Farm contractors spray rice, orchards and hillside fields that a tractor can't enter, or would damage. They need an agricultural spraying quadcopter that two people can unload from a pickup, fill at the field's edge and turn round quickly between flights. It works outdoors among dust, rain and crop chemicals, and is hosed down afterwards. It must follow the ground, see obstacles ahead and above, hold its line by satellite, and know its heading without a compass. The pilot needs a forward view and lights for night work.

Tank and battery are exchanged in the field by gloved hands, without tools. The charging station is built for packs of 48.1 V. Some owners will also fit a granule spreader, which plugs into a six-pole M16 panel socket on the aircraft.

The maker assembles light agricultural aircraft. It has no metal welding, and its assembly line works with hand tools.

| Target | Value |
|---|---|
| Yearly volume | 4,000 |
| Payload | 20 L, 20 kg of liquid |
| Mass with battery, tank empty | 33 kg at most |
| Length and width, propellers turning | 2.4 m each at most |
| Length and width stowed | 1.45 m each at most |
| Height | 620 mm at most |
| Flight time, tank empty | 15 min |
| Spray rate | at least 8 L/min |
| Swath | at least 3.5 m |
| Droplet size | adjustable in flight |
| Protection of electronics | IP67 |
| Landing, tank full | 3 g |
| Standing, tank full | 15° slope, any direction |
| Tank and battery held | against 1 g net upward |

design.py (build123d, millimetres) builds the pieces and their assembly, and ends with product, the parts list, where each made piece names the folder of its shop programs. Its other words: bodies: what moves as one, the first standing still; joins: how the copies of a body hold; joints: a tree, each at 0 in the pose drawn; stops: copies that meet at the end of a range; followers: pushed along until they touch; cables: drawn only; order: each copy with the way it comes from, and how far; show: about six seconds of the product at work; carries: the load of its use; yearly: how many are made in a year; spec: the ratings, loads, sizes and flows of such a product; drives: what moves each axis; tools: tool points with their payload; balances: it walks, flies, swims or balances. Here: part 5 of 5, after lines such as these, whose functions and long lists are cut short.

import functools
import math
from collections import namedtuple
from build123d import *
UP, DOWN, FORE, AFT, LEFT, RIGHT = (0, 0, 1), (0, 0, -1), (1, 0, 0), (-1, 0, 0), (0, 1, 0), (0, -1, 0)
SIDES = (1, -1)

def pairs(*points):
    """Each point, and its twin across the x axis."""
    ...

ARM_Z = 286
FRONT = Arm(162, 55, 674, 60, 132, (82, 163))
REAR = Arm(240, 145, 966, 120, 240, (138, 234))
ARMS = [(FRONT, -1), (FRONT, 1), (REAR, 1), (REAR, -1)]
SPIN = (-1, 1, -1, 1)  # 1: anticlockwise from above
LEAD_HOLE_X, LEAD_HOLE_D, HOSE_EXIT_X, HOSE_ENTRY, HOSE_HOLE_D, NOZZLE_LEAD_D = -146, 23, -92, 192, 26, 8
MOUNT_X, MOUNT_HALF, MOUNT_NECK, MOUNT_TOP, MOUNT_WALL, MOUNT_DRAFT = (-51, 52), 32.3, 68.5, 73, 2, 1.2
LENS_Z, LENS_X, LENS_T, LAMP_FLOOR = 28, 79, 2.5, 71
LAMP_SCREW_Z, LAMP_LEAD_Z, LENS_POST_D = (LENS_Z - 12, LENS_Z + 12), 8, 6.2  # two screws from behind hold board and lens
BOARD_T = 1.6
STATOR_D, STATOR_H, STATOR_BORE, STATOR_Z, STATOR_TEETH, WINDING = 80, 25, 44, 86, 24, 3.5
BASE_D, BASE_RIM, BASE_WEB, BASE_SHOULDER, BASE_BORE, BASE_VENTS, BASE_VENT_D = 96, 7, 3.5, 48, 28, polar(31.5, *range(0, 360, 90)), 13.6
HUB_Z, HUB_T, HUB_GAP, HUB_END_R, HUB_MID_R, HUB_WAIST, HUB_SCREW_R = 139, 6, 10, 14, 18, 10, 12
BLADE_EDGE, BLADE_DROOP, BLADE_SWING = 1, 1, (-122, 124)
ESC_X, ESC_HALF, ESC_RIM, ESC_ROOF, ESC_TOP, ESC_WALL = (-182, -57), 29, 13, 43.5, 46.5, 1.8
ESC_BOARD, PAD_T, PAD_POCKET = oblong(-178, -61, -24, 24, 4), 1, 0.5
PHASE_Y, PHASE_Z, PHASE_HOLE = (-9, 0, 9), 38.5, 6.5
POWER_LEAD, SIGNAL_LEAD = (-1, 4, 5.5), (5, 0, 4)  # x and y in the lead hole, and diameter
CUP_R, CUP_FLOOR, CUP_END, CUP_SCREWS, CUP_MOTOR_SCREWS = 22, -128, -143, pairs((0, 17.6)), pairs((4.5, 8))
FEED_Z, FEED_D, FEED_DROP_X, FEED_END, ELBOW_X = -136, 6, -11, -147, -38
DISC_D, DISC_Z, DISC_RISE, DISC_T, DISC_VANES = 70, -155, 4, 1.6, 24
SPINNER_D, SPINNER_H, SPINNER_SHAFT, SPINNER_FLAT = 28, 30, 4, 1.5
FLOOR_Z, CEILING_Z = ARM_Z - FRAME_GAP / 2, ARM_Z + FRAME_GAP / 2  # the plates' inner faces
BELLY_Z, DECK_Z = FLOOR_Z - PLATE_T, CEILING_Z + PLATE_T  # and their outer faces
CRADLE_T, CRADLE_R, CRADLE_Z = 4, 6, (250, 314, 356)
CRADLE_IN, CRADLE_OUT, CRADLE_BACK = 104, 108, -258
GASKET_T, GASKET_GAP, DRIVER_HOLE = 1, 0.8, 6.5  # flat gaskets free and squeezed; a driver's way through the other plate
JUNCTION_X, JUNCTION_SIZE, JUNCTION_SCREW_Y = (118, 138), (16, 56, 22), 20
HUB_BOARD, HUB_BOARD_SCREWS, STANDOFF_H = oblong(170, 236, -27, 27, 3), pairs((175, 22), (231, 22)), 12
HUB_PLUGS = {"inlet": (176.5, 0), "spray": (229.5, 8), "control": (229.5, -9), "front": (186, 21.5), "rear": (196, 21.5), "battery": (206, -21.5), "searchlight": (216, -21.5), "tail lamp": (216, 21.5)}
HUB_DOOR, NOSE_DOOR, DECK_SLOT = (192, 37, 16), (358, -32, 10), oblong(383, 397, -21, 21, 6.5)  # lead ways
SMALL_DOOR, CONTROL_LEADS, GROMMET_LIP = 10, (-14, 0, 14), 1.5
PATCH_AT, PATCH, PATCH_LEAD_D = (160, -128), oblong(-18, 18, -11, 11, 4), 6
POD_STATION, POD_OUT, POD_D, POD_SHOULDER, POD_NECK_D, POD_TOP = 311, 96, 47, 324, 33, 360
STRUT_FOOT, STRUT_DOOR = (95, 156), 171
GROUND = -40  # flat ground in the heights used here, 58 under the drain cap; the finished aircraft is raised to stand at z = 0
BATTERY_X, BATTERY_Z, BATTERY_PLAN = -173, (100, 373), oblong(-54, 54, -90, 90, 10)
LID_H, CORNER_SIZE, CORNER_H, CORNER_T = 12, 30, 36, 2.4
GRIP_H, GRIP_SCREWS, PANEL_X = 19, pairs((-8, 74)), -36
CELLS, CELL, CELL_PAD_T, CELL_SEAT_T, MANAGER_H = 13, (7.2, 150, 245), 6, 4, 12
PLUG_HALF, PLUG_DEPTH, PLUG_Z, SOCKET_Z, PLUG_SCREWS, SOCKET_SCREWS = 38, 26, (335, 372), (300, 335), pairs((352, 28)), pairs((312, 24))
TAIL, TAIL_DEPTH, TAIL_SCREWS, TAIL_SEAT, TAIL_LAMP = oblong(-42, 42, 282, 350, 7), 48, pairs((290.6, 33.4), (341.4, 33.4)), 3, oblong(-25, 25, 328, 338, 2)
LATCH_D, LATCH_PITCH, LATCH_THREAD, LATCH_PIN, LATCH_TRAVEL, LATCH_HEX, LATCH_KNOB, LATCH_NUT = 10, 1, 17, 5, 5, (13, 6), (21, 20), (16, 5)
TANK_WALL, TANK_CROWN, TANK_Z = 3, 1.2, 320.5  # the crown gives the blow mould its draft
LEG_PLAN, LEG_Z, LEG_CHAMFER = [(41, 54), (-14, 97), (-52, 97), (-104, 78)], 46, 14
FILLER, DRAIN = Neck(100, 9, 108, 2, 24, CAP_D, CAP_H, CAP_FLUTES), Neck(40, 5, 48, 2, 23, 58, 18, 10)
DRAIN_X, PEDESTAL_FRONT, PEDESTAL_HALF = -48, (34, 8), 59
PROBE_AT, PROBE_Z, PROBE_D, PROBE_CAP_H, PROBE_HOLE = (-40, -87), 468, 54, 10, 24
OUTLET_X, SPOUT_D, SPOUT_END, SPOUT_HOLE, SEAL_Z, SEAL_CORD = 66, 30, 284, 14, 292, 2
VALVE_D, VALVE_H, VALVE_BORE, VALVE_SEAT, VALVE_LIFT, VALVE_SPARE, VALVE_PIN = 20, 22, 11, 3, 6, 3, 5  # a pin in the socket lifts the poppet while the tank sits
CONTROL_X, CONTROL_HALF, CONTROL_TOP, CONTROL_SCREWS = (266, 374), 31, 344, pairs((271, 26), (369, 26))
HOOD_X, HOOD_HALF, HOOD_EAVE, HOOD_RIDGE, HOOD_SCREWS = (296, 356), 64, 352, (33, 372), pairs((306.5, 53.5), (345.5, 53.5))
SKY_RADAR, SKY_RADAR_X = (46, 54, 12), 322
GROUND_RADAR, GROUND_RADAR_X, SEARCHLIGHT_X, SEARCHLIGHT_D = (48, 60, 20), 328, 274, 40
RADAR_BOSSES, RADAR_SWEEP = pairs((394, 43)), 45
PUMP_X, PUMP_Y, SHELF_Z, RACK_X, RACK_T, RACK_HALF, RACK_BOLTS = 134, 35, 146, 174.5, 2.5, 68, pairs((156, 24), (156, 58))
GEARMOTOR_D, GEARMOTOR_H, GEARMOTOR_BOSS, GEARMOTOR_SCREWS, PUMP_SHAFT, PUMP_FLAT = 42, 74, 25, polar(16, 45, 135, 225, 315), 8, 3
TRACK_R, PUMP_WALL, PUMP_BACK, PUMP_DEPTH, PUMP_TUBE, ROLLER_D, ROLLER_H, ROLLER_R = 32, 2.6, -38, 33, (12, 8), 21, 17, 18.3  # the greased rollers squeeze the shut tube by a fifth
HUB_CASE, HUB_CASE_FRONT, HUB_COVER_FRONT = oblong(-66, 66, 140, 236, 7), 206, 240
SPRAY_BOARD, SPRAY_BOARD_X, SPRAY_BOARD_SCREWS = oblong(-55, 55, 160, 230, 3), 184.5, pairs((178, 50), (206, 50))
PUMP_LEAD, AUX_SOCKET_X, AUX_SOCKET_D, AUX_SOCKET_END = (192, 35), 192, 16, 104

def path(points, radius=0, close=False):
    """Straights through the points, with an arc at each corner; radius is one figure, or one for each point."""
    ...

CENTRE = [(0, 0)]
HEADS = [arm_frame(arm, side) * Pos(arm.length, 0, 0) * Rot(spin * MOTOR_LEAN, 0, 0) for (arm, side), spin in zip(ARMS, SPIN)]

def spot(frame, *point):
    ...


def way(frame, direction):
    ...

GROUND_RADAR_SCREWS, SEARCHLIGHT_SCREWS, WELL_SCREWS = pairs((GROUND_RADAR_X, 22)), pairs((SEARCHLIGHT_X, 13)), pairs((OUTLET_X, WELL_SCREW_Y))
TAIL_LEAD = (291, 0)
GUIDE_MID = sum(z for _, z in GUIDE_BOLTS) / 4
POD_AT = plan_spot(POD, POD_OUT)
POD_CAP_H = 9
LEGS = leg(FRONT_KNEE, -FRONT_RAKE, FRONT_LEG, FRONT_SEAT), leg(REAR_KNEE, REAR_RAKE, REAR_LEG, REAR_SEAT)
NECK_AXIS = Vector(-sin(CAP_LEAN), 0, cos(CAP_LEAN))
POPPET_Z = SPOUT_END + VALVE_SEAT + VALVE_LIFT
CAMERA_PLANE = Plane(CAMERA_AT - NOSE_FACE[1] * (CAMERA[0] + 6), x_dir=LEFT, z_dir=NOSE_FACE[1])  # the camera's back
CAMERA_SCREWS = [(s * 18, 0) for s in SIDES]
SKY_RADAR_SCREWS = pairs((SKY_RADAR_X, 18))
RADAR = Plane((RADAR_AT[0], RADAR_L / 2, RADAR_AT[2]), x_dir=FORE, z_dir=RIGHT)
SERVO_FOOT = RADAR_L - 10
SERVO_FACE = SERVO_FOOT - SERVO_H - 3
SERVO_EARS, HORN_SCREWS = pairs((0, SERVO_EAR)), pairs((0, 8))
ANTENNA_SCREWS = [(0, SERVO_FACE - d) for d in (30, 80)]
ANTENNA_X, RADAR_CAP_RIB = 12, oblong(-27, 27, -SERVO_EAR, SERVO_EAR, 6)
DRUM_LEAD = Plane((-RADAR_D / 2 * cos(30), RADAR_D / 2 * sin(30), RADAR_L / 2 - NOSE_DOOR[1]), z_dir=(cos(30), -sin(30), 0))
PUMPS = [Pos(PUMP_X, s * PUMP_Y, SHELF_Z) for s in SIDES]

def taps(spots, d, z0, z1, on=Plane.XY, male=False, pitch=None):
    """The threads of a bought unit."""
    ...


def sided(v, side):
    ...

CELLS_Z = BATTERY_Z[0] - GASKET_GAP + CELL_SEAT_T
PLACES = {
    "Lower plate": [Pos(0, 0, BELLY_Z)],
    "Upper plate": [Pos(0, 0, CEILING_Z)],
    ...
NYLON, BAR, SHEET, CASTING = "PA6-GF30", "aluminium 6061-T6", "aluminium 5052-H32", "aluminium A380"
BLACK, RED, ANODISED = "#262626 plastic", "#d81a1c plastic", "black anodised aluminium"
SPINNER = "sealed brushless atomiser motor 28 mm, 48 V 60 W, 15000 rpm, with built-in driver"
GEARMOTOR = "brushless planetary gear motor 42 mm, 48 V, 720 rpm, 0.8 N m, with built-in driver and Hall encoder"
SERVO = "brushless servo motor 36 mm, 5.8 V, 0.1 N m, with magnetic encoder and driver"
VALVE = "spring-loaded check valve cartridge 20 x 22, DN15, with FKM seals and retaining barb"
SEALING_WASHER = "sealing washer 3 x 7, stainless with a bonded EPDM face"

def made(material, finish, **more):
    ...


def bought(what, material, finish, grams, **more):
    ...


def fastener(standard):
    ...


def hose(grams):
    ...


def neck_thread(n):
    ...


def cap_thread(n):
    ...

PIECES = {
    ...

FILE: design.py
    "Blade bush": bought("steel spacer sleeve 6.1 x 9 x 9.5", "stainless steel 304", "steel", 2.7),
    "Thrust washer": bought("PTFE washer 9.1 x 27 x 0.5", "PTFE", "black plastic", 0.6),
    "Blade bolt": fastener("ISO7380 M6x30"),
    "Blade nut": fastener("ISO7040 M6"),
    "Controller saddle": made(NYLON, BLACK),
    "Controller clamp": made(NYLON, BLACK),
    "Controller clamp screw": fastener("TAPPING 2.9x13"),
    "Controller seal": made("rubber EPDM", "black rubber"),
    "Lead seal": made("rubber EPDM", "black rubber"),
    "Controller case": made(CASTING, "black paint"),
    "Thermal pad": made("silicone", "grey rubber"),
    "Phase seal": made("rubber EPDM", "black rubber"),
    "Controller board": made("FR4", "green plastic"),
    "Controller board screw": fastener("ISO7380 M3x6"),
    "Sealing washer back": bought(SEALING_WASHER, "stainless steel 304", "stainless steel", 0.12),
    "Sealing washer face": bought(SEALING_WASHER, "rubber EPDM", "black rubber", 0.04),
    "Controller case screw": fastener("TAPPING 2.9x9.5"),
    "Nozzle lead bush": bought("rubber cable bush for an 8 mm hole", "rubber EPDM", "black rubber", 0.3),
    "Atomiser stalk": made(NYLON, BLACK),
    "Stalk screw": fastener("ISO7380 M3x8"),
    "Atomiser cup": made("PP-GF30", BLACK),
    "Cup screw": fastener("TAPPING 2.9x9.5"),
    "Atomiser motor": bought(SPINNER, "aluminium, steel and copper", "black paint", 70, threads=taps(CUP_MOTOR_SCREWS, 3, CUP_FLOOR, CUP_FLOOR + 5)),
    "Atomiser shaft": bought(SPINNER, "stainless steel 316", "steel", 4.5, threads=taps(CENTRE, 2, DISC_Z + 0.5, DISC_Z + 6.5)),
    "Atomiser motor screw": fastener("ISO7380 M3x6"),
    "Spray disc": made("acetal (POM)", BLACK),
    "Disc screw, thread lock": fastener("ISO4762 M2x6"),
    "Hose elbow": bought("hose barb elbow 8 mm, M8 with thread sealant", "acetal (POM)", "black plastic", 4, threads=taps([(0, FEED_Z)], 8, -CUP_R - 1, 6 - CUP_R, Plane.YZ, male=True)),
    "Nose cover": made("ASA", RED),
    "Nose bulkhead": made("ASA", BLACK),
    "Nose insert": {"bought": "INSERT M3x4"},
    "Nose screw": fastener("ISO7380 M3x6"),
    "Bulkhead screw": fastener("TAPPING 2.9x13"),
    "Camera bracket": made(SHEET, ANODISED),
    "Camera bracket bolt": fastener("ISO7380 M4x12"),
    "Camera bracket nut": fastener("ISO10511 M4"),
    "Pilot camera": bought("pilot camera 1080p, 2.75 mm lens, 5.8 V", "ABS and glass", "black plastic", 45, threads=taps(CAMERA_SCREWS, 3, 0, 7)),
    "Camera screw": fastener("ISO7380 M3x8"),
    "Control case": made(CASTING, "aluminium"),
    "Control gasket": made("rubber EPDM", "black rubber"),
    "Control board": made("FR4", "green plastic"),
    "Control board screw": fastener("ISO7380 M3x6"),
    "Control case screw": fastener("ISO7380 M3x8"),
    "Control hood": made("ASA", BLACK),
    "Hood screw": fastener("TAPPING 2.9x13"),
    "Upward radar": bought("upward radar 24 GHz, 1 to 10 m, 5.8 V 1.5 W", "ABS", "black plastic", 35, threads=taps(pairs((0, SKY_RADAR_SCREWS[0][1])), 3, 0, 7)),
    "Upward radar screw": fastener("ISO7380 M3x8"),
    "Terrain radar": bought("terrain radar 24 GHz, 0.5 to 100 m, 5.8 V 1.5 W", "ABS", "black plastic", 60, threads=taps(pairs((0, GROUND_RADAR_SCREWS[0][1])), 3, 0, 7)),
    "Searchlight": bought("sealed LED searchlight 12 V 5 W", "aluminium and glass", "black paint", 45, threads=taps(pairs((0, SEARCHLIGHT_SCREWS[0][1])), 3, 0, 7)),
    "Belly unit screw": fastener("ISO7380 M3x8"),
    "Radar drum": made("ASA", BLACK),
    "Radar cap": made("ASA", BLACK),
    "Radar gasket": made("rubber EPDM", "black rubber"),
    "Radar lead bush": bought("rubber cable bush for an 8 mm hole, two leads", "rubber EPDM", "black rubber", 0.3),
    "Radar cap screw": fastener("TAPPING 2.2x9.5"),
    "Radar screw": fastener("TAPPING 4.2x13"),
    "Radar servo": bought(SERVO, "aluminium, steel and copper", "black paint", 55),
    "Servo output": bought(SERVO, "aluminium", "aluminium", 18, threads=taps(HORN_SCREWS, 3, SERVO_FACE, SERVO_FACE + 7)),
    "Servo screw": fastener("TAPPING 2.9x9.5"),
    "Antenna carrier": made(SHEET, "aluminium"),
    "Antenna carrier screw": fastener("ISO7380 M3x6"),
    "Radar antenna": bought("radar module 24 GHz, 1.5 to 40 m, 24 to 60 V 6 W", "FR4 and aluminium", "green plastic", 70, threads=taps(ANTENNA_SCREWS, 3, ANTENNA_X, ANTENNA_X + 7, Plane.YZ)),
    "Radar antenna screw": fastener("ISO7380 M3x6"),
    "Pump rack": made(SHEET, ANODISED),
    "Rack bolt": fastener("ISO7380 M4x12"),
    "Rack nut": fastener("ISO10511 M4"),
    "Pump motor": bought(GEARMOTOR, "steel and aluminium", "black paint", 360, threads=taps(GEARMOTOR_SCREWS, 4, 0, 8)),
    "Pump shaft": bought(GEARMOTOR, "steel C45", "steel", 18),
    "Pump housing": made(NYLON, BLACK),
    "Pump motor screw, thread lock": fastener("ISO7380 M4x12"),
    "Pump spider": made("acetal (POM)", "white plastic"),
    "Pump roller": made("acetal (POM)", "white plastic"),
    "Roller pin": {"bought": "ISO2338 4x22"},
    "Pump tube": bought("peristaltic pump tube 8 x 12", "TPE", "#d9c9a3 rubber", 10, tube=PUMP_TUBE[0]),
    "Hose coupler": bought("hose barb coupler 8 mm, with collar", "acetal (POM)", "black plastic", 1.5),
    "Pump cover": made(NYLON, BLACK),
    "Pump cover screw": fastener("TAPPING 2.9x13"),
    "Spray hub case": made("ASA", BLACK),
    "Spray hub screw": fastener("TAPPING 2.9x9.5"),
    "Spray board": made("FR4", "green plastic"),
    "Spray board screw": fastener("TAPPING 2.9x9.5"),
    "Spreader socket": bought("circular panel socket M16, 6 poles, with sealing cap", "PA6", "black plastic", 22, threads=taps(CENTRE, AUX_SOCKET_D, 0, -9, male=True, pitch=1)),
    "Spreader socket nut": bought("panel nut M16 x 1", "brass C360", "nickel", 3, threads=taps(CENTRE, AUX_SOCKET_D, 0, 3, pitch=1)),
    "Spray hub gasket": made("rubber EPDM", "black rubber"),
    "Spray hub cover": made("ASA", BLACK),
    "Spray hub cover screw": fastener("TAPPING 2.9x13"),
    "Tank socket": made("PP-GF30", BLACK),
    "Tank socket bolt": fastener("ISO7380 M4x12"),
    "Tank socket nut": fastener("ISO10511 M4"),
    "Left feed hose": hose(8),
    "Right feed hose": hose(8),
    "Left delivery hose": hose(54),
    "Right delivery hose": hose(54),
    "Hose clamp": bought("stepless ear clamp for an 11 mm hose, 5 mm wide", "stainless steel 304", "steel", 1.2),
    "Large grommet": bought("rubber grommet for a 16 mm hole, 2.5 mm sheet", "rubber EPDM", "black rubber", 1),
    "Small grommet": bought("rubber grommet for a 10 mm hole, 2.5 mm sheet", "rubber EPDM", "black rubber", 0.5),
    "Slot grommet": bought("oval rubber grommet for a 14 x 42 slot, 2.5 mm sheet", "rubber EPDM", "black rubber", 1.2),
    "Long grommet": bought("rubber grommet for a 10 mm hole, 4.7 mm sheet", "rubber EPDM", "black rubber", 0.6),
    "Tank": made("HDPE", "#d4d4d4 plastic"),
    "Filler neck": made("HDPE", "#d4d4d4 plastic", threads=neck_thread(FILLER)),
    "Filler seal": made("rubber EPDM", "black rubber"),
    "Filler cap": made("PP", BLACK, threads=cap_thread(FILLER)),
    "Vent valve": bought("umbrella valve 14 mm", "rubber FKM", "black rubber", 0.4),
    "Port neck": made("HDPE", "#d4d4d4 plastic", threads=neck_thread(DRAIN)),
    "Port seal": made("rubber EPDM", "black rubber"),
    "Drain cap": made("PP", "#b8b8b8 plastic", threads=cap_thread(DRAIN)),
    "Tank spout": made("HDPE", "#d4d4d4 plastic"),
    "Valve body": bought(VALVE, "acetal (POM)", "white plastic", 3),
    "Valve poppet": bought(VALVE, "acetal (POM)", "white plastic", 1),
    "Spout seal": {"bought": "ORING 26.5x2", "material": "rubber FKM"},
    "Suction hose": bought("silicone hose 12 x 18", "silicone", "clear", 65, flexible=True),
    "Suction strainer": bought("suction strainer 50 mesh, 12 mm barb", "PP", "black plastic", 6),
    "Probe grommet": bought("rubber grommet for a 24 mm hole, 3 mm sheet", "rubber EPDM", "black rubber", 2),
    "Level probe": bought("push-in liquid level sensor, 400 mm probe, 5 V", "PP", "black plastic", 70),
    "Sensor tag": bought("sealed inductive sensor link, sender, 5 V", "HDPE", "black plastic", 3),
    "Tank keeper": made("HDPE", "#d4d4d4 plastic"),
    "Battery shell": made("aluminium 6063-T6", "#c4c4c4 paint"),
    "Battery top": made("PC-ABS V0", "#c4c4c4 plastic"),
    "Battery base": made("PC-ABS V0", "#c4c4c4 plastic"),
    "Battery gasket": made("rubber EPDM", "black rubber"),

    "Battery corner": made("PA6", BLACK),
    "Battery screw": fastener("TAPPING 4.2x25"),
    "Battery handle": made(NYLON, BLACK),
    "Battery handle screw": fastener("TAPPING 4.2x16"),
    "Charge panel": bought("sealed power button with six charge lamps", "PC", "black plastic", 8),
    "Cell stack": bought("lithium polymer battery cells, 13 in series, 48.1 V 20 Ah, 962 Wh, 160 A and 300 A for seconds", "lithium polymer", "aluminium", 5300),
    "Cell pad": made("foam", "black rubber"),
    "Cell seat": made("foam", "black rubber"),
    "Battery manager": bought("battery management and protection module, 13S 160 A and 300 A for seconds, with switch, fuse and thermistor", "FR4 and aluminium", "aluminium", 180),
    "Battery plug": bought("battery connector, pack half, six shrouded contacts, 160 A and 300 A for seconds, with flange seal", "PBT-GF30 and copper", "black plastic", 120),
    "Battery plug screw": fastener("ISO4762 M4x12"),
    "Battery keeper": made(NYLON, BLACK),
    "Keeper screw, thread sealant": fastener("ISO7380 M3x8"),
}
for name, piece in PIECES.items():
    if "bought" not in piece:
        piece["folder"] = name.lower().replace(" ", "_")


def named(*names):
    """Every copy of these pieces."""
    return [f"{name}-{k + 1}" for name in names for k in range(len(PLACES[name]))]


def share(k, n, *names):
    """The copies that belong to the kth of n like assemblies."""
    return [copy for name in names for copy in named(name)[k * len(PLACES[name]) // n:(k + 1) * len(PLACES[name]) // n]]


def place_of(copy):
    name, number = copy.rsplit("-", 1)
    return PLACES[name][int(number) - 1]


def listed(v):
    return [round(c, 4) for c in v]


def standing(point):
    """A point on the finished aircraft, which stands at z = 0."""
    return listed(Vector(*point) - Vector(0, 0, GROUND))


SIDE_NAMES = ("Left", "Right")
TUBES, SLEEVES = named("Front tube", "Rear tube"), named("Front sleeve", "Rear sleeve")
BLADES = [share(k // 2, 2, "Anticlockwise blade" if spin > 0 else "Clockwise blade") for k, spin in enumerate(SPIN)]
ROTOR_PIECES = ("Motor rotor", "Magnet ring", "Motor shaft", "Bearing inner ring", "Shaft washer", "Shaft screw, thread lock", "Motor bell", "Bell screw, thread lock", "Hub plate",
                "Short hub screw, thread lock", "Long hub screw, thread lock", "Blade bush", "Thrust washer", "Blade bolt", "Blade nut")
TANK_PIECES = ("Tank", "Filler neck", "Port neck", "Tank spout", "Valve body", "Spout seal", "Suction hose", "Suction strainer", "Probe grommet", "Level probe", "Sensor tag", "Tank keeper")
BATTERY_PIECES = ("Battery shell", "Battery gasket", "Battery top", "Battery base", "Battery corner", "Battery screw", "Battery handle", "Battery handle screw", "Charge panel", "Cell stack", "Cell pad",
                  "Cell seat", "Battery manager", "Battery plug", "Battery plug screw", "Battery keeper", "Keeper screw, thread sealant")
BODIES, JOINTS, DRIVES, STOPS = {"frame": named("Lower plate")}, [], [], []


def joint(name, on, copies_moved, place, kind="hinge", **more):
    """A body that moves about or along the z axis of a place."""
    BODIES[name] = copies_moved
    JOINTS.append({"name": name, "type": kind, "on": on, "moves": name, "at": standing(place.position), "axis": listed(way(place, UP)), **more})


def drive(name, by, rated, peak, rpm):
    DRIVES.append({"joint": name, "by": by, "rated": rated, "peak": peak, "speed": 6 * rpm})


for k, head in enumerate(HEADS):
    joint(f"rotor {k + 1}", "frame", share(k, 4, *ROTOR_PIECES), head * Pos(0, 0, STATOR_Z))
    drive(f"rotor {k + 1}", share(k, 4, "Stator", "Magnet ring"), 5.5, 11, 3200)  # 0.112 N m an ampere, 100 A at most
    for j, blade in enumerate(BLADES[k]):
        name = f"blade {k + 1}{'ab'[j]}"
        joint(name, f"rotor {k + 1}", [blade], place_of(blade), range=sorted(SPIN[k] * a for a in BLADE_SWING), holds_by=[share(2 * k + j, 8, "Thrust washer")[0], blade])
        STOPS.extend({"joint": name, "at": SPIN[k] * a, "between": [blade, plate]} for a, plate in zip(BLADE_SWING, share(k, 4, "Hub plate")))
for k, side in enumerate(("left", "right")):
    joint(f"{side} atomiser", "frame", share(k, 2, "Atomiser shaft", "Spray disc", "Disc screw, thread lock"), HEADS[2 + k] * Pos(0, 0, CUP_FLOOR))
    drive(f"{side} atomiser", share(k, 2, "Atomiser motor", "Atomiser shaft"), 0.04, 0.08, 15000)
    joint(f"{side} pump", "frame", share(k, 2, "Pump shaft", "Pump spider", "Roller pin"), PUMPS[k])
    drive(f"{side} pump", share(k, 2, "Pump motor", "Pump shaft"), 0.8, 1.6, 720)  # 7 ml a turn: 5 l/min each
    for j, roller in enumerate(share(k, 2, "Pump roller")):
        joint(f"{side} roller {j + 1}", f"{side} pump", [roller], place_of(roller))
joint("radar", "frame", named("Servo output", "Antenna carrier", "Antenna carrier screw", "Radar antenna", "Radar antenna screw"), RADAR.offset(SERVO_FACE).location, range=[-RADAR_SWEEP, RADAR_SWEEP])
drive("radar", named("Radar servo", "Servo output"), 0.1, 0.2, 60)
LATCH_NAMES, LATCH_PINS = ("left tank latch", "right tank latch", "battery latch"), named("Latch pin")
for name, pin in zip(LATCH_NAMES, LATCH_PINS):  # each plunger's own spring pushes its pin out
    joint(name, "frame", [pin], place_of(pin), "slide", range=[0, LATCH_TRAVEL])
joint("tank", "frame", named(*TANK_PIECES), Pos(OUTLET_X, 0, TANK_Z), "slide", range=[0, 350], comes_out=True, after=dict.fromkeys(LATCH_NAMES[:2], LATCH_TRAVEL), holds_by=[LATCH_PINS[0], "Tank keeper-1"])
joint("filler cap", "tank", named("Filler cap", "Filler seal", "Vent valve"), place_of("Filler cap-1"), "screw", pitch=FILLER.pitch, range=[0, 2700], comes_out=True)
joint("drain cap", "tank", named("Drain cap", "Port seal"), place_of("Drain cap-1"), "screw", pitch=DRAIN.pitch, range=[0, 2700], comes_out=True)
joint("tank valve", "tank", named("Valve poppet"), Pos(OUTLET_X, 0, POPPET_Z), "slide", range=[-VALVE_LIFT, VALVE_SPARE])
joint("battery", "frame", named(*BATTERY_PIECES), Pos(BATTERY_X, 0, GUIDE_MID), "slide", range=[0, 290], comes_out=True, after={LATCH_NAMES[2]: LATCH_TRAVEL}, holds_by=[LATCH_PINS[2], "Battery keeper-1"])


def joined(how, *lists):
    """Joins each copy of the first list with its share of the second."""
    return [[a, b[k * len(b) // len(first)], how] for first, b in lists for k, a in enumerate(first)]


def sided_names(*names):
    return [f"{side} {name}-1" for side in SIDE_NAMES for name in names]


HOSES = sided_names("feed hose", "delivery hose")
JOINS = [
    *joined("press", *[(named(a), named(b)) for a, b in (
        ("Bearing inner ring", "Motor shaft"), ("Motor shaft", "Motor rotor"), ("Hatch nut", "Upper plate"),
        ("Nose insert", "Nose bulkhead"), ("Pump spider", "Pump shaft"), ("Hose coupler", "Pump tube"), ("Suction hose", "Tank spout"), ("Suction strainer", "Suction hose"),
        ("Phase seal", "Controller case"), ("Lead seal", "Controller saddle"), ("Probe grommet", "Tank"), ("Level probe", "Probe grommet"), ("Nozzle lead bush", "Rear tube"),
        ("Valve body", "Tank spout"), ("Vent valve", "Filler cap"), ("Slot grommet", "Upper plate"), ("Radar lead bush", "Radar drum"), ("Lamp lead bush", "Lamp guard"))], (named("Root bush"), TUBES)),
    *joined("press", (named("Bearing outer ring")[0::2], named("Motor base"))), *joined("glue", (named("Bearing outer ring")[1::2], named("Motor base"))),
    *joined("press", (named("Large grommet"), named("Lower plate", "Spray hub case")), (named("Small grommet"), named("Lower plate") + 3 * named("Control case")), (named("Long grommet"), 2 * named("Pump rack") + named("Cradle"))),
    *joined("press", (named("Wear collar"), sided_names("hoop")), (named("Leg pin"), sided_names("front bracket", "rear bracket")), (named("Leg pin"), sided_names("hoop")),
            (named("Roller pin"), named("Pump spider")[0::2]), (named("Roller pin"), named("Pump spider")[1::2]), (sided_names("feed hose"), named("Tank socket")), (sided_names("delivery hose"), named("Hose elbow")),
            (["Left delivery hose-1", "Left feed hose-1", "Right feed hose-1", "Right delivery hose-1"], named("Hose coupler"))),
    *joined("glue", (SLEEVES, TUBES), *[(named(a), named(b)) for a, b in (
        ("Socket seal", "Battery socket"),  # self-adhesive
        ("Stator", "Motor base"), ("Magnet ring", "Motor rotor"), ("Tank foot", "Upper plate"), ("Sensor patch", "Upper plate"), ("Tail lamp", "Tail housing"), ("Charge panel", "Battery top"),
        ("Cell pad", "Cell stack"), ("Cell seat", "Cell stack"), ("Battery manager", "Cell stack"))]),
    *joined("clamp", (named("Arm cap"), SLEEVES), (named("Mount clamp"), TUBES), (named("Controller clamp"), TUBES), (named("Hose clamp"), HOSES)),
    *joined("weld", (named("Pod cap"), sided_names("outrigger")), (named("Filler neck", "Port neck", "Tank spout", "Sensor tag", "Tank keeper"), named("Tank")))]  # spin, hot-plate and ultrasonic welds


def fit(copies_put, local=UP, travel=40):
    """Steps that bring each copy in from a direction of its own axes; those that come the same way share a step."""
    steps = {}
    for copy in copies_put:
        steps.setdefault(tuple(listed(way(place_of(copy), local))), []).append(copy)
    return [{"put": put, "from": list(direction), "travel": travel} for direction, put in steps.items()]


def bring(copies_put, direction, travel):
    return [{"put": copies_put, "from": listed(direction), "travel": travel}]


def build(name, first, *steps):
    return [{"group": name, "steps": [{"put": first}, *[s for step in steps for s in step]]}]


def fasten(k, n, *names):
    return [step for name in names for step in fit(share(k, n, name))]


def arm_steps(k):
    def own(*names):
        return share(k, 4, *names)

    def group(name, direction, travel):
        return bring([f"@{name} {k + 1}"], way(HEADS[k], direction), travel)

    races = list(zip(own("Bearing outer ring"), own("Bearing inner ring")))
    aside = [
        *build(f"rotor {k + 1}", own("Motor rotor"), fit(own("Magnet ring"), DOWN), fit(own("Motor shaft"), UP, 80), fit(races[1], DOWN, 50)),
        *build(f"motor {k + 1}", own("Motor base"), fit(own("Stator")), fit(races[0], DOWN), group("rotor", UP, 70), fasten(k, 4, "Shaft washer", "Shaft screw, thread lock"),
               fit(own("Motor bell"), UP, 80), fasten(k, 4, "Bell screw, thread lock")),
        *build(f"mount {k + 1}", own("Motor mount"), group("motor", UP, 30), fasten(k, 4, "Motor screw, thread lock"), fit(own("Lead cover"), AFT), fasten(k, 4, "Lead cover screw")),
        *build(f"controller {k + 1}", own("Controller case"), fit(own("Thermal pad"), DOWN), fit(own("Controller board")), fasten(k, 4, "Controller board screw"), fit(own("Phase seal"), FORE)),
        *build(f"lamp {k + 1}", own("Lamp guard"), fit(own("Lamp lead bush"), DOWN, 10), fasten(k, 4, "Lamp board", "Lens seal"), fit(own("Lamp lens"), FORE), fasten(k, 4, "Lamp screw"))]
    steps = [fit([SLEEVES[k]], DOWN, 260), fit(own("Root bush"), DOWN), fit(own("Controller saddle")), fit(own("Controller clamp"), DOWN), fasten(k, 4, "Controller clamp screw"),
             fasten(k, 4, "Controller seal", "Lead seal"), group("controller", UP, 50), fit(own("Sealing washer back", "Sealing washer face")),
             fasten(k, 4, "Controller case screw"), group("mount", FORE, 130), fit(own("Mount clamp"), DOWN), fasten(k, 4, "Mount clamp screw, thread lock"), group("lamp", FORE, 60),
             fit(own("Guard screw"), UP, 50), fit(own("Left side cover"), LEFT), fit(own("Right side cover"), RIGHT), fasten(k, 4, "Side cover screw")]
    if k > 1:
        j = k - 2
        aside += build(f"atomiser {k + 1}", share(j, 2, "Atomiser cup"), fit(share(j, 2, "Atomiser motor", "Atomiser shaft"), UP, 80), fasten(j, 2, "Atomiser motor screw"), fit(share(j, 2, "Hose elbow"), AFT),
                       fit(share(j, 2, "Spray disc"), DOWN), fasten(j, 2, "Disc screw, thread lock"), fit(share(j, 2, "Atomiser stalk")), fit(share(j, 2, "Cup screw"), UP, 90))
        steps += [fit(share(j, 2, "Nozzle lead bush"), DOWN), group("atomiser", DOWN, 30), fasten(j, 2, "Stalk screw")]
    return aside + build(f"arm {k + 1}", [TUBES[k]], *steps)


def propeller_steps(k):
    (lower, upper), washers = share(k, 4, "Hub plate"), share(k, 4, "Thrust washer")
    nuts = [step for nut in share(k, 4, "Blade nut") for step in fit([nut], FORE)]
    return [*fit([lower]), *fasten(k, 4, "Short hub screw, thread lock"), *fit(washers[0::2]), *fit(share(k, 4, "Blade bush")), *fit(BLADES[k]), *fit(washers[1::2]), *fit([upper], DOWN),
            *fasten(k, 4, "Long hub screw, thread lock"), *nuts, *fasten(k, 4, "Blade bolt")]


def gear_steps(k):
    side, s = SIDE_NAMES[k], SIDES[k]
    brackets = [bring([f"{side} {end} bracket-1"], sided(g.axis, s), g.seat + 20) for end, g in zip(("front", "rear"), LEGS)]
    return [*build(f"{side} gear", [f"{side} hoop-1"], [{"put": share(k, 2, "Wear collar"), "along": f"{side} hoop-1"}], *brackets, fasten(k, 2, "Leg pin")),
            *build(f"{side} antennas", [f"{side} outrigger-1"], fit(share(k, 2, "RTK antenna")), fit(share(k, 2, "RTK antenna nut"), UP, 120)),
            *build(f"{side} pod cap", share(k, 2, "Pod cap"), fasten(k, 2, "Radio antenna", "Radio antenna nut"))]


def pump_steps(k):
    (upper, lower), own = share(k, 2, "Pump spider"), functools.partial(share, k, 2)
    return [{"put": own("Pump motor", "Pump shaft"), "path": [[0, 0, 32.5], [-80, 0, 0]]}, *fit(own("Pump housing"), DOWN), *fasten(k, 2, "Pump motor screw, thread lock"),
            *bring([upper], DOWN, 40), *fit(own("Roller pin"), DOWN), *fit(own("Pump roller"), DOWN), {"put": own("Pump tube"), "in_place": "threaded"}, *fit(own("Hose coupler"), DOWN),
            *bring([lower], DOWN, 40), *fit(own("Pump cover"), DOWN), *fasten(k, 2, "Pump cover screw")]


def screws(*names):
    return fasten(0, 1, *names)


def drop_in(group, travel, pins):
    """Lowers tank or battery into the cradle, past its latches' pins."""
    return [step | {"aside": {pin: listed(way(place_of(pin), UP) * LATCH_TRAVEL) for pin in pins}} for step in bring([group], UP, travel)]


ORDER = [
    *[step for k in range(4) for step in arm_steps(k)], *gear_steps(0), *gear_steps(1),
    *build("antenna", named("Antenna carrier"), fit(named("Radar servo", "Servo output")), screws("Antenna carrier screw"), fit(named("Radar antenna"), FORE), screws("Radar antenna screw")),
    *build("radar cap", named("Radar cap"), bring(["@antenna"], LEFT, 30), screws("Servo screw")),
    *build("radar", named("Radar drum"), fit(named("Radar lead bush"), DOWN, 10), screws("Radar gasket"), bring(["@radar cap"], RIGHT, 150), screws("Radar cap screw")),
    *build("spray hub", named("Spray hub case"), fit(named("Large grommet")[2:], DOWN), fit(named("Spray board")), screws("Spray board screw", "Spreader socket"), fit(named("Spreader socket nut"), UP, 12), screws("Spray hub gasket"), bring(named("Spray hub cover"), FORE, 20), screws("Spray hub cover screw")),
    *build("pumps", named("Pump rack"), bring(["@spray hub"], FORE, 20), screws("Spray hub screw"), fit(named("Long grommet")[:2], DOWN), pump_steps(0), pump_steps(1)),
    *build("control", named("Control case"), fit(named("Small grommet")[1:], DOWN), fit(named("Control board")), screws("Control board screw")),
    *build("hood", named("Control hood"), fit(named("Upward radar")), fit(named("Upward radar screw"), UP, 70)),
    *build("camera", named("Camera bracket"), fit(named("Pilot camera")), screws("Camera screw")),
    *build("deck", named("Upper plate"), screws("Hatch nut", "Sensor patch", "Slot grommet", "Control gasket"), fit(named("Tank foot"), DOWN), bring(["@control"], UP, 20), screws("Control case screw"), bring(["@hood"], UP, 60), screws("Hood screw"),
           fit(named("Nose bulkhead"), UP, 110), screws("Bulkhead screw", "Nose insert")),
    *build("cradle", named("Cradle"), fit(named("Long grommet")[2:]), fit(named("Cradle divider"), UP, 100), screws("Divider screw, thread lock"), fit(named("Battery socket"), FORE), screws("Battery socket screw", "Socket seal"), fit(named("Tail housing"), AFT), fit(named("Tail screw"), UP, 60),
           fit(named("Tail lamp"), AFT), fit(named("Latch body", "Latch pin")), screws("Latch nut, thread lock")),
    *build("filler cap", named("Filler cap"), fit(named("Vent valve", "Filler seal"), DOWN)), *build("drain cap", named("Drain cap"), fit(named("Port seal"), DOWN)),
    *build("tank", named("Tank"), fit(named("Tank spout")), fit(named("Valve body", "Valve poppet"), DOWN), screws("Spout seal", "Filler neck", "Port neck", "Sensor tag", "Tank keeper"), [{"put": named("Suction hose"), "in_place": "threaded"}], fit(named("Suction strainer"), DOWN, 70),
           screws("Probe grommet"), fit(named("Level probe"), UP, 430), bring(["@drain cap"], DOWN, 40), bring(["@filler cap"], NECK_AXIS, 40)),
    *build("cells", named("Cell stack"), fit(named("Cell seat"), DOWN), screws("Cell pad", "Battery manager")),
    *build("battery top", named("Battery top"), screws("Battery handle", "Battery handle screw", "Charge panel")),
    *build("battery", named("Battery shell"), fit(named("Battery plug"), AFT), screws("Battery plug screw"), fit(named("Battery keeper"), AFT), screws("Keeper screw, thread sealant"), bring(["@cells"], DOWN, 290), screws("Battery gasket", "Battery base"), bring(["@battery top"], UP, 30),
           fit(named("Battery corner"), UP, 45), screws("Battery screw")),
    {"put": named("Lower plate")}, *fit(named("Large grommet")[:2] + named("Small grommet")[:1]), *bring(named("Arm saddle", "Frame post", "Nose stay", "Ring post", "Cradle block"), UP, 60), *screws("Lower frame screw, thread lock"),
    *bring(["@Left antennas", "@Right antennas"], UP, 60), *screws("Lower outrigger screw"), *bring(["@Left pod cap", "@Right pod cap"], DOWN, 30),
    *screws("Plus junction", "Minus junction", "Junction screw", "Hub standoff", "Standoff screw", "Hub board", "Hub board screw", "Tank socket", "Tank socket bolt", "Tank socket nut"),
    *bring(["@camera"], UP, 60), *screws("Camera bracket bolt", "Camera bracket nut", "Terrain radar", "Searchlight", "Belly unit screw"), *bring(["@radar"], DOWN, 40), *screws("Radar screw"),
    *bring(["@pumps"], DOWN, 60), *screws("Rack bolt"), *fit(named("Rack nut"), UP, 8), *bring(["@cradle"], AFT, 120), *screws("Cradle screw, thread lock"),
    *[{"put": [f"@{side} gear"], "path": [[0, 0, -8], [0, 150 * s, 0]]} for side, s in zip(SIDE_NAMES, SIDES)], *screws("Front bracket bolt"), *fit(named("Front bracket nut"), UP, 10), *screws("Battery guide", "Rear bracket bolt", "Rear bracket nut"),
    *bring(["@deck"], UP, 130), *screws("Upper frame screw, thread lock", "Upper outrigger screw", "Strap eye", "Strap eye screw"),
    *[step for k in range(4) for step in bring([f"@arm {k + 1}"], way(HEADS[k], FORE), 300)], *fit(named("Arm cap")), *screws("Arm cap screw, thread lock"),
    *[step for k, copy in enumerate(HOSES) for step in ({"put": [copy], "in_place": "threaded"}, {"put": share(k, 4, "Hose clamp"), "along": copy})],
    *screws("Cover gasket", "Central cover", "Central cover screw"), *fit(named("Nose cover"), FORE, 230), *screws("Nose screw"),
    *[step for k in range(4) for step in propeller_steps(k)], *drop_in("@tank", 380, LATCH_PINS[:2]), *drop_in("@battery", 300, LATCH_PINS[2:])]


def lead(d, colour, points, body="frame", last=None):
    """A cable laid in straights and arcs; its end may ride on another body."""
    edges = path(points, 3.3 * d).edges()
    through = [[body, standing(e @ 0), listed(e % 0)] for e in edges] + [[last or body, standing(edges[-1] @ 1), listed(edges[-1] % 1)]]
    return {"d": d, "finish": f"{colour} rubber", "through": through}


def on(frame, *points):
    return [spot(frame, *p) for p in points]


def mirrored(side, *points):
    return [(x, side * y, z) for x, y, z in points]


def arm_leads(k):
    (arm, side), head, board = ARMS[k], HEADS[k], ESC_ROOF - PAD_T - BOARD_T
    mouth, (x, y, _) = arm.root - arm.length, HUB_DOOR
    def to_controller(dx, dy, dz):
        return on(head, (mouth, dy, dz), (LEAD_HOLE_X + dx, dy, dz), (LEAD_HOLE_X + dx, dy, board - 4))
    leads = []
    for pole, colour, dy in zip(JUNCTION_X, ("red", "black"), (-POWER_LEAD[1], POWER_LEAD[1])):
        start = (pole, side * (6 if arm is REAR else 14), FLOOR_Z + JUNCTION_SIZE[2])
        turn = on(head, (mouth - (44 if arm is REAR else 26), side * dy, 12))
        leads.append(lead(POWER_LEAD[2], colour, [start, (*start[:2], 302), *turn, *to_controller(POWER_LEAD[0], side * dy, 3.5)]))
    plug = HUB_PLUGS["front" if arm is FRONT else "rear"]
    start = (plug[0], side * plug[1], FLOOR_Z + STANDOFF_H + BOARD_T + 6)
    leads.append(lead(SIGNAL_LEAD[2], "grey", [start, (*start[:2], ARM_Z + 8), *on(head, (mouth, 0, 8), (mouth + 40, 0, -1.5)), *to_controller(*SIGNAL_LEAD[:2], -1.5)[1:]]))
    for dy in PHASE_Y:
        leads.append(lead(4.5, "black", on(head, (ESC_X[1] - 13, dy, PHASE_Z), (BASE_VENTS[2][0] + 2.6 - abs(dy) / 2, dy, PHASE_Z), (BASE_VENTS[2][0] + 2.6 - abs(dy) / 2, dy / 4.4, STATOR_Z - WINDING))))
    def from_hub(dx, dy, lane):
        return [(x + dx, side * (y + dy), 222), (x + dx, side * (y + dy), ARM_Z + lane[1]), *on(head, (mouth + 8, *lane))]
    step = 3 if arm is REAR else -3
    leads.append(lead(3.5, "black", from_hub(-3, step, (side * 11, -2)) + on(head, (10, side * 11, -2), (MOUNT_X[1], 0, LAMP_LEAD_Z), (LAMP_FLOOR, 0, LAMP_LEAD_Z))))
    if arm is REAR:
        leads.append(lead(3.5, "black", from_hub(3, step, (-side * 11, -2)) + on(head, (-60, -side * 11, -2), (-30, 0, 0), (0, 0, 0), (0, 0, CUP_FLOOR + SPINNER_H))))
    return leads


def body_leads():
    (x, y, _), (nx, ny, _), slot, port = HUB_DOOR, NOSE_DOOR, (DECK_SLOT[0][0] + DECK_SLOT[2][0]) / 2, DECK_Z + 9
    hub = FLOOR_Z + STANDOFF_H + BOARD_T + 6
    def to_control(y, z=ARM_Z, dz=0):
        return [(slot, y, z), (slot, y, port + dz), (CONTROL_X[1] - 14, y, port + dz)]
    def plugged(name, z):
        return [(*HUB_PLUGS[name], z), (*HUB_PLUGS[name], hub)]
    def past_battery(side, z):
        return mirrored(side, (-243, 58, z), (-222, 100.5, z), (-88, 100.5, z), (-58, 111, z), (-14, 109, 265 + (z < 260) * 8), (64, 48, 270 + (z < 260) * 8))
    leads = []
    inlets = [(94, 20, 270), (JUNCTION_X[0] - JUNCTION_SIZE[0] / 2, 20, 270)], [(98, -29, 270), (128, -40, 270), (JUNCTION_X[1], -27, 270)]
    for side, pole, colour, inlet in zip(SIDES, JUNCTION_X, ("red", "black"), inlets):
        leads.append(lead(6.5, colour, [(-243, side * 14, SOCKET_Z[0]), (-243, side * 14, 265), *past_battery(side, 265), *inlet]))
        leads.append(lead(6.5, colour, [(BATTERY_X - 38, side * 4, PLUG_SCREWS[0][0] + 2), (BATTERY_X - 54, side * 4, PLUG_SCREWS[0][0] + 2)], "battery"))
        leads.append(lead(6.5, colour, [(BATTERY_X + side * 20, side * 72, CELLS_Z + CELL[2]), (BATTERY_X + side * 20, side * 62, CELLS_Z + CELL[2] + MANAGER_H / 2)], "battery"))
        leads.append(lead(3, colour, [(pole, side * 22, FLOOR_Z + JUNCTION_SIZE[2]), (pole, side * 22, 294), (HUB_PLUGS["inlet"][0], side * 2, 294), (HUB_PLUGS["inlet"][0], side * 2, hub)]))
        leads.append(lead(4, "black", [(PUMP_X + GEARMOTOR_D / 2, side * PUMP_Y, PUMP_LEAD[0]), (SPRAY_BOARD_X, side * PUMP_LEAD[1], PUMP_LEAD[0])]))
        duct = mirrored(side, (*POD_AT, ARM_Z + 6), (12, 219, ARM_Z + 4), (34, 204, 282), (54, 191, 266), (92, 181, 263), (96, STRUT_DOOR, 263), (140, 140, 263), (200, 122, 261), (262, 80, 261), (330, 30, 266))
        for z, dz in ((POD_TOP - 10, 1.4), (FLOOR_Z - POD_CAP_H + 10, -1.4)):
            leads.append(lead(1.8, "black", [(POD_AT[0], side * POD_AT[1], z), *duct, *to_control(side * (CONTROL_LEADS[2] + 2), 266, dz * 0.8)]))
    tail = CRADLE_BACK - CRADLE_T - TAIL_DEPTH + 10
    leads += [
        lead(3, "black", [(tail, 0, 333), (tail + 18, 0, 333), (tail + 18, 0, TAIL_LEAD[0]), (-243, 0, TAIL_LEAD[0]), (-243, 20, 257), *past_battery(1, 257), (104, 36, 300), *plugged("tail lamp", 300)]),
        lead(3, "grey", [(-250, -30, SOCKET_Z[0]), (-250, -30, 257), *past_battery(-1, 257)[1:], (104, -36, 300), *plugged("battery", 300)]),
        lead(3, "grey", [(BATTERY_X + PANEL_X, 0, CELLS_Z + CELL[2] + MANAGER_H), (BATTERY_X + PANEL_X, 0, BATTERY_Z[1] + GASKET_GAP + LID_H)], "battery"),
        lead(4, "grey", [*plugged("spray", 296)[::-1], (x + 3, y - 3, 296), (x + 3, y - 3, 222)]),
        lead(4, "grey", [*plugged("control", 294)[::-1], *to_control(CONTROL_LEADS[2] - 1.2, 294)]),
        lead(3, "black", [(SEARCHLIGHT_X, 0, BELLY_Z), (SEARCHLIGHT_X, 0, 292), *plugged("searchlight", 292)]),
        lead(2.5, "black", [(GROUND_RADAR_X, 0, BELLY_Z), (GROUND_RADAR_X, 0, 278), *to_control(0, 278, -1.8)]),
        lead(2.5, "black", [*on(CAMERA_PLANE.location, (0, 16, 0), (0, 16, -14)), (slot + 4, 1.5, port + 1.2), (CONTROL_X[1] - 14, 1.5, port + 1.2)]),
        lead(2.5, "black", [(SKY_RADAR_X + SKY_RADAR[0] / 2, -5, HOOD_RIDGE[1] + 4), (HOOD_X[1] + 12, -5, HOOD_RIDGE[1] + 3), (slot + 6, -5, 348), (slot + 6, -1.5, port + 1.2), (CONTROL_X[1] - 14, -1.5, port + 1.2)]),
        lead(3, "black", [(*PATCH_AT, DECK_Z), (*PATCH_AT, 292), (158, -100, 276), (170, -46, 276), (x + 3, 3 - y, 276), (x + 3, 3 - y, 222)]),
        lead(4, "black", [(AUX_SOCKET_X, 0, HUB_CASE[0][1] + 9), (AUX_SOCKET_X, 0, SPRAY_BOARD[0][1] + 5)]),
        lead(3, "black", PROBE_LEAD, "tank")]
    for dz, end, body in ((1.5, [(-24, 12, SERVO_FOOT - 16), (-15, 10, SERVO_FOOT - 12)], None), (-1.5, [(-18, 12, 84), (-6, 4, 66), (ANTENNA_X, 19, 66)], "radar")):
        door = DRUM_LEAD.location
        inside = [spot(RADAR.location, *(spot(door, 0, 0, s) + Vector(0, 0, dz))) for s in (-18, 10)]
        leads.append(lead(2.5, "black", [*to_control(CONTROL_LEADS[0] + 1.2, 272, dz)[::-1], (nx, ny + dz, 272), (nx, ny + dz, 243), *inside, *on(RADAR.location, *end)], last=body))
    return leads


PROBE_LEAD = [(PROBE_AT[0] + 8, PROBE_AT[1] - 26, PROBE_Z + 7), (-30, -124, PROBE_Z + 6), (-30, -124, 448), (-25, -170, 434), (-24, -182.5, 422), (-24, -182.5, 346), (-10, -166, 331), (140, -166, 331), (150, -150, 320), (PATCH_AT[0], PATCH_AT[1] - 11, 321.5)]

# Supply rails
#   48 V, 160 A (300 A for seconds): cells, battery manager (switch, fuse, thermistor), plug, socket and the two junctions, joined by 16 mm2 leads, whose continuous rating is still open.
#     Each motor controller: 6 mm2 leads, 31 A rated and 100 A peak; its bridge feeds the stator by three 4 mm2 phase leads and finds the rotor by its back EMF.
#     Hub board, fused at 10 A: the spray board (two pumps 2.1 A each, two atomisers 1.3 A each, each fused) and the control board (front radar 0.15 A), each by one supply and CAN lead.
#   12 V: the hub board makes it for searchlight and tail lamp, the spray board for the four arm lamps, and each motor controller for its gate drivers.
#   5.8 V, 3 A, from the control board: pilot camera, upward and terrain radars, radar servo. 5 V, from the spray board: the level sensor's link.
#   Stop: the battery's button opens its switch, and the flight controller disarms the bridges over CAN; there are no brakes.
#   The battery is charged off the aircraft, through its one plug, which fits one way only. The level probe takes its supply and answers through the inductive link.
CABLES = [*[cable for k in range(4) for cable in arm_leads(k)], *body_leads()]

WORK = {**{f"rotor {k + 1}": 720 * spin for k, spin in enumerate(SPIN)}, "left atomiser": 1440, "right atomiser": -1440, "left pump": 360, "right pump": -360}
SHOW = [{"light": True, "seconds": 0.5}, *[{"move": {**{name: turn * (n + 1) for name, turn in WORK.items()}, "radar": RADAR_SWEEP * sweep}, "seconds": 2, "steady": True} for n, sweep in enumerate((1, -1, 0))]]
SPRAY_IN = standing((DRAIN_X, 0, LEG_Z + 54))

product = {
    "name": "Agricultural spraying quadcopter drone, 20 L", "yearly": 4000,
    "pieces": PIECES, "bodies": BODIES, "joins": JOINS, "joints": JOINTS, "drives": DRIVES, "stops": STOPS, "cables": CABLES, "order": ORDER, "show": SHOW,
    "followers": [{"joint": "tank valve", "between": ["Valve poppet-1", "Tank socket-1"], "toward": -1}],  # the cartridge's own spring pushes it
    "balances": True, "tools": [{"on": "Tank-1", "at": standing((30, 0, 330)), "payload_kg": 20}], "carries": [{"on": ["Tank-1"], "newtons": 196}],
    "spec": {"grams": 29200, "size": [None, None, 606], "volts": 48.1, "run_hours": 0.25,  # with the battery, and the tank empty; the flight time is an estimate
             "ip": 67,  # the boards are varnished and the grommets filled with silicone round their leads; it also beds the lamp screws' heads
             "flows": [{"of": "water", "bar": 1, "in": SPRAY_IN, "out": standing(spot(head, FEED_DROP_X - 3, 0, FEED_Z)), "bore": 4} for head in HEADS[2:]],
             "loads": [{"on": copy, "newtons": 196, "way": listed(way(head, UP)), "at": standing(spot(head, 0, 0, HUB_Z))} for copy, head in zip(named("Motor rotor"), HEADS)]}}
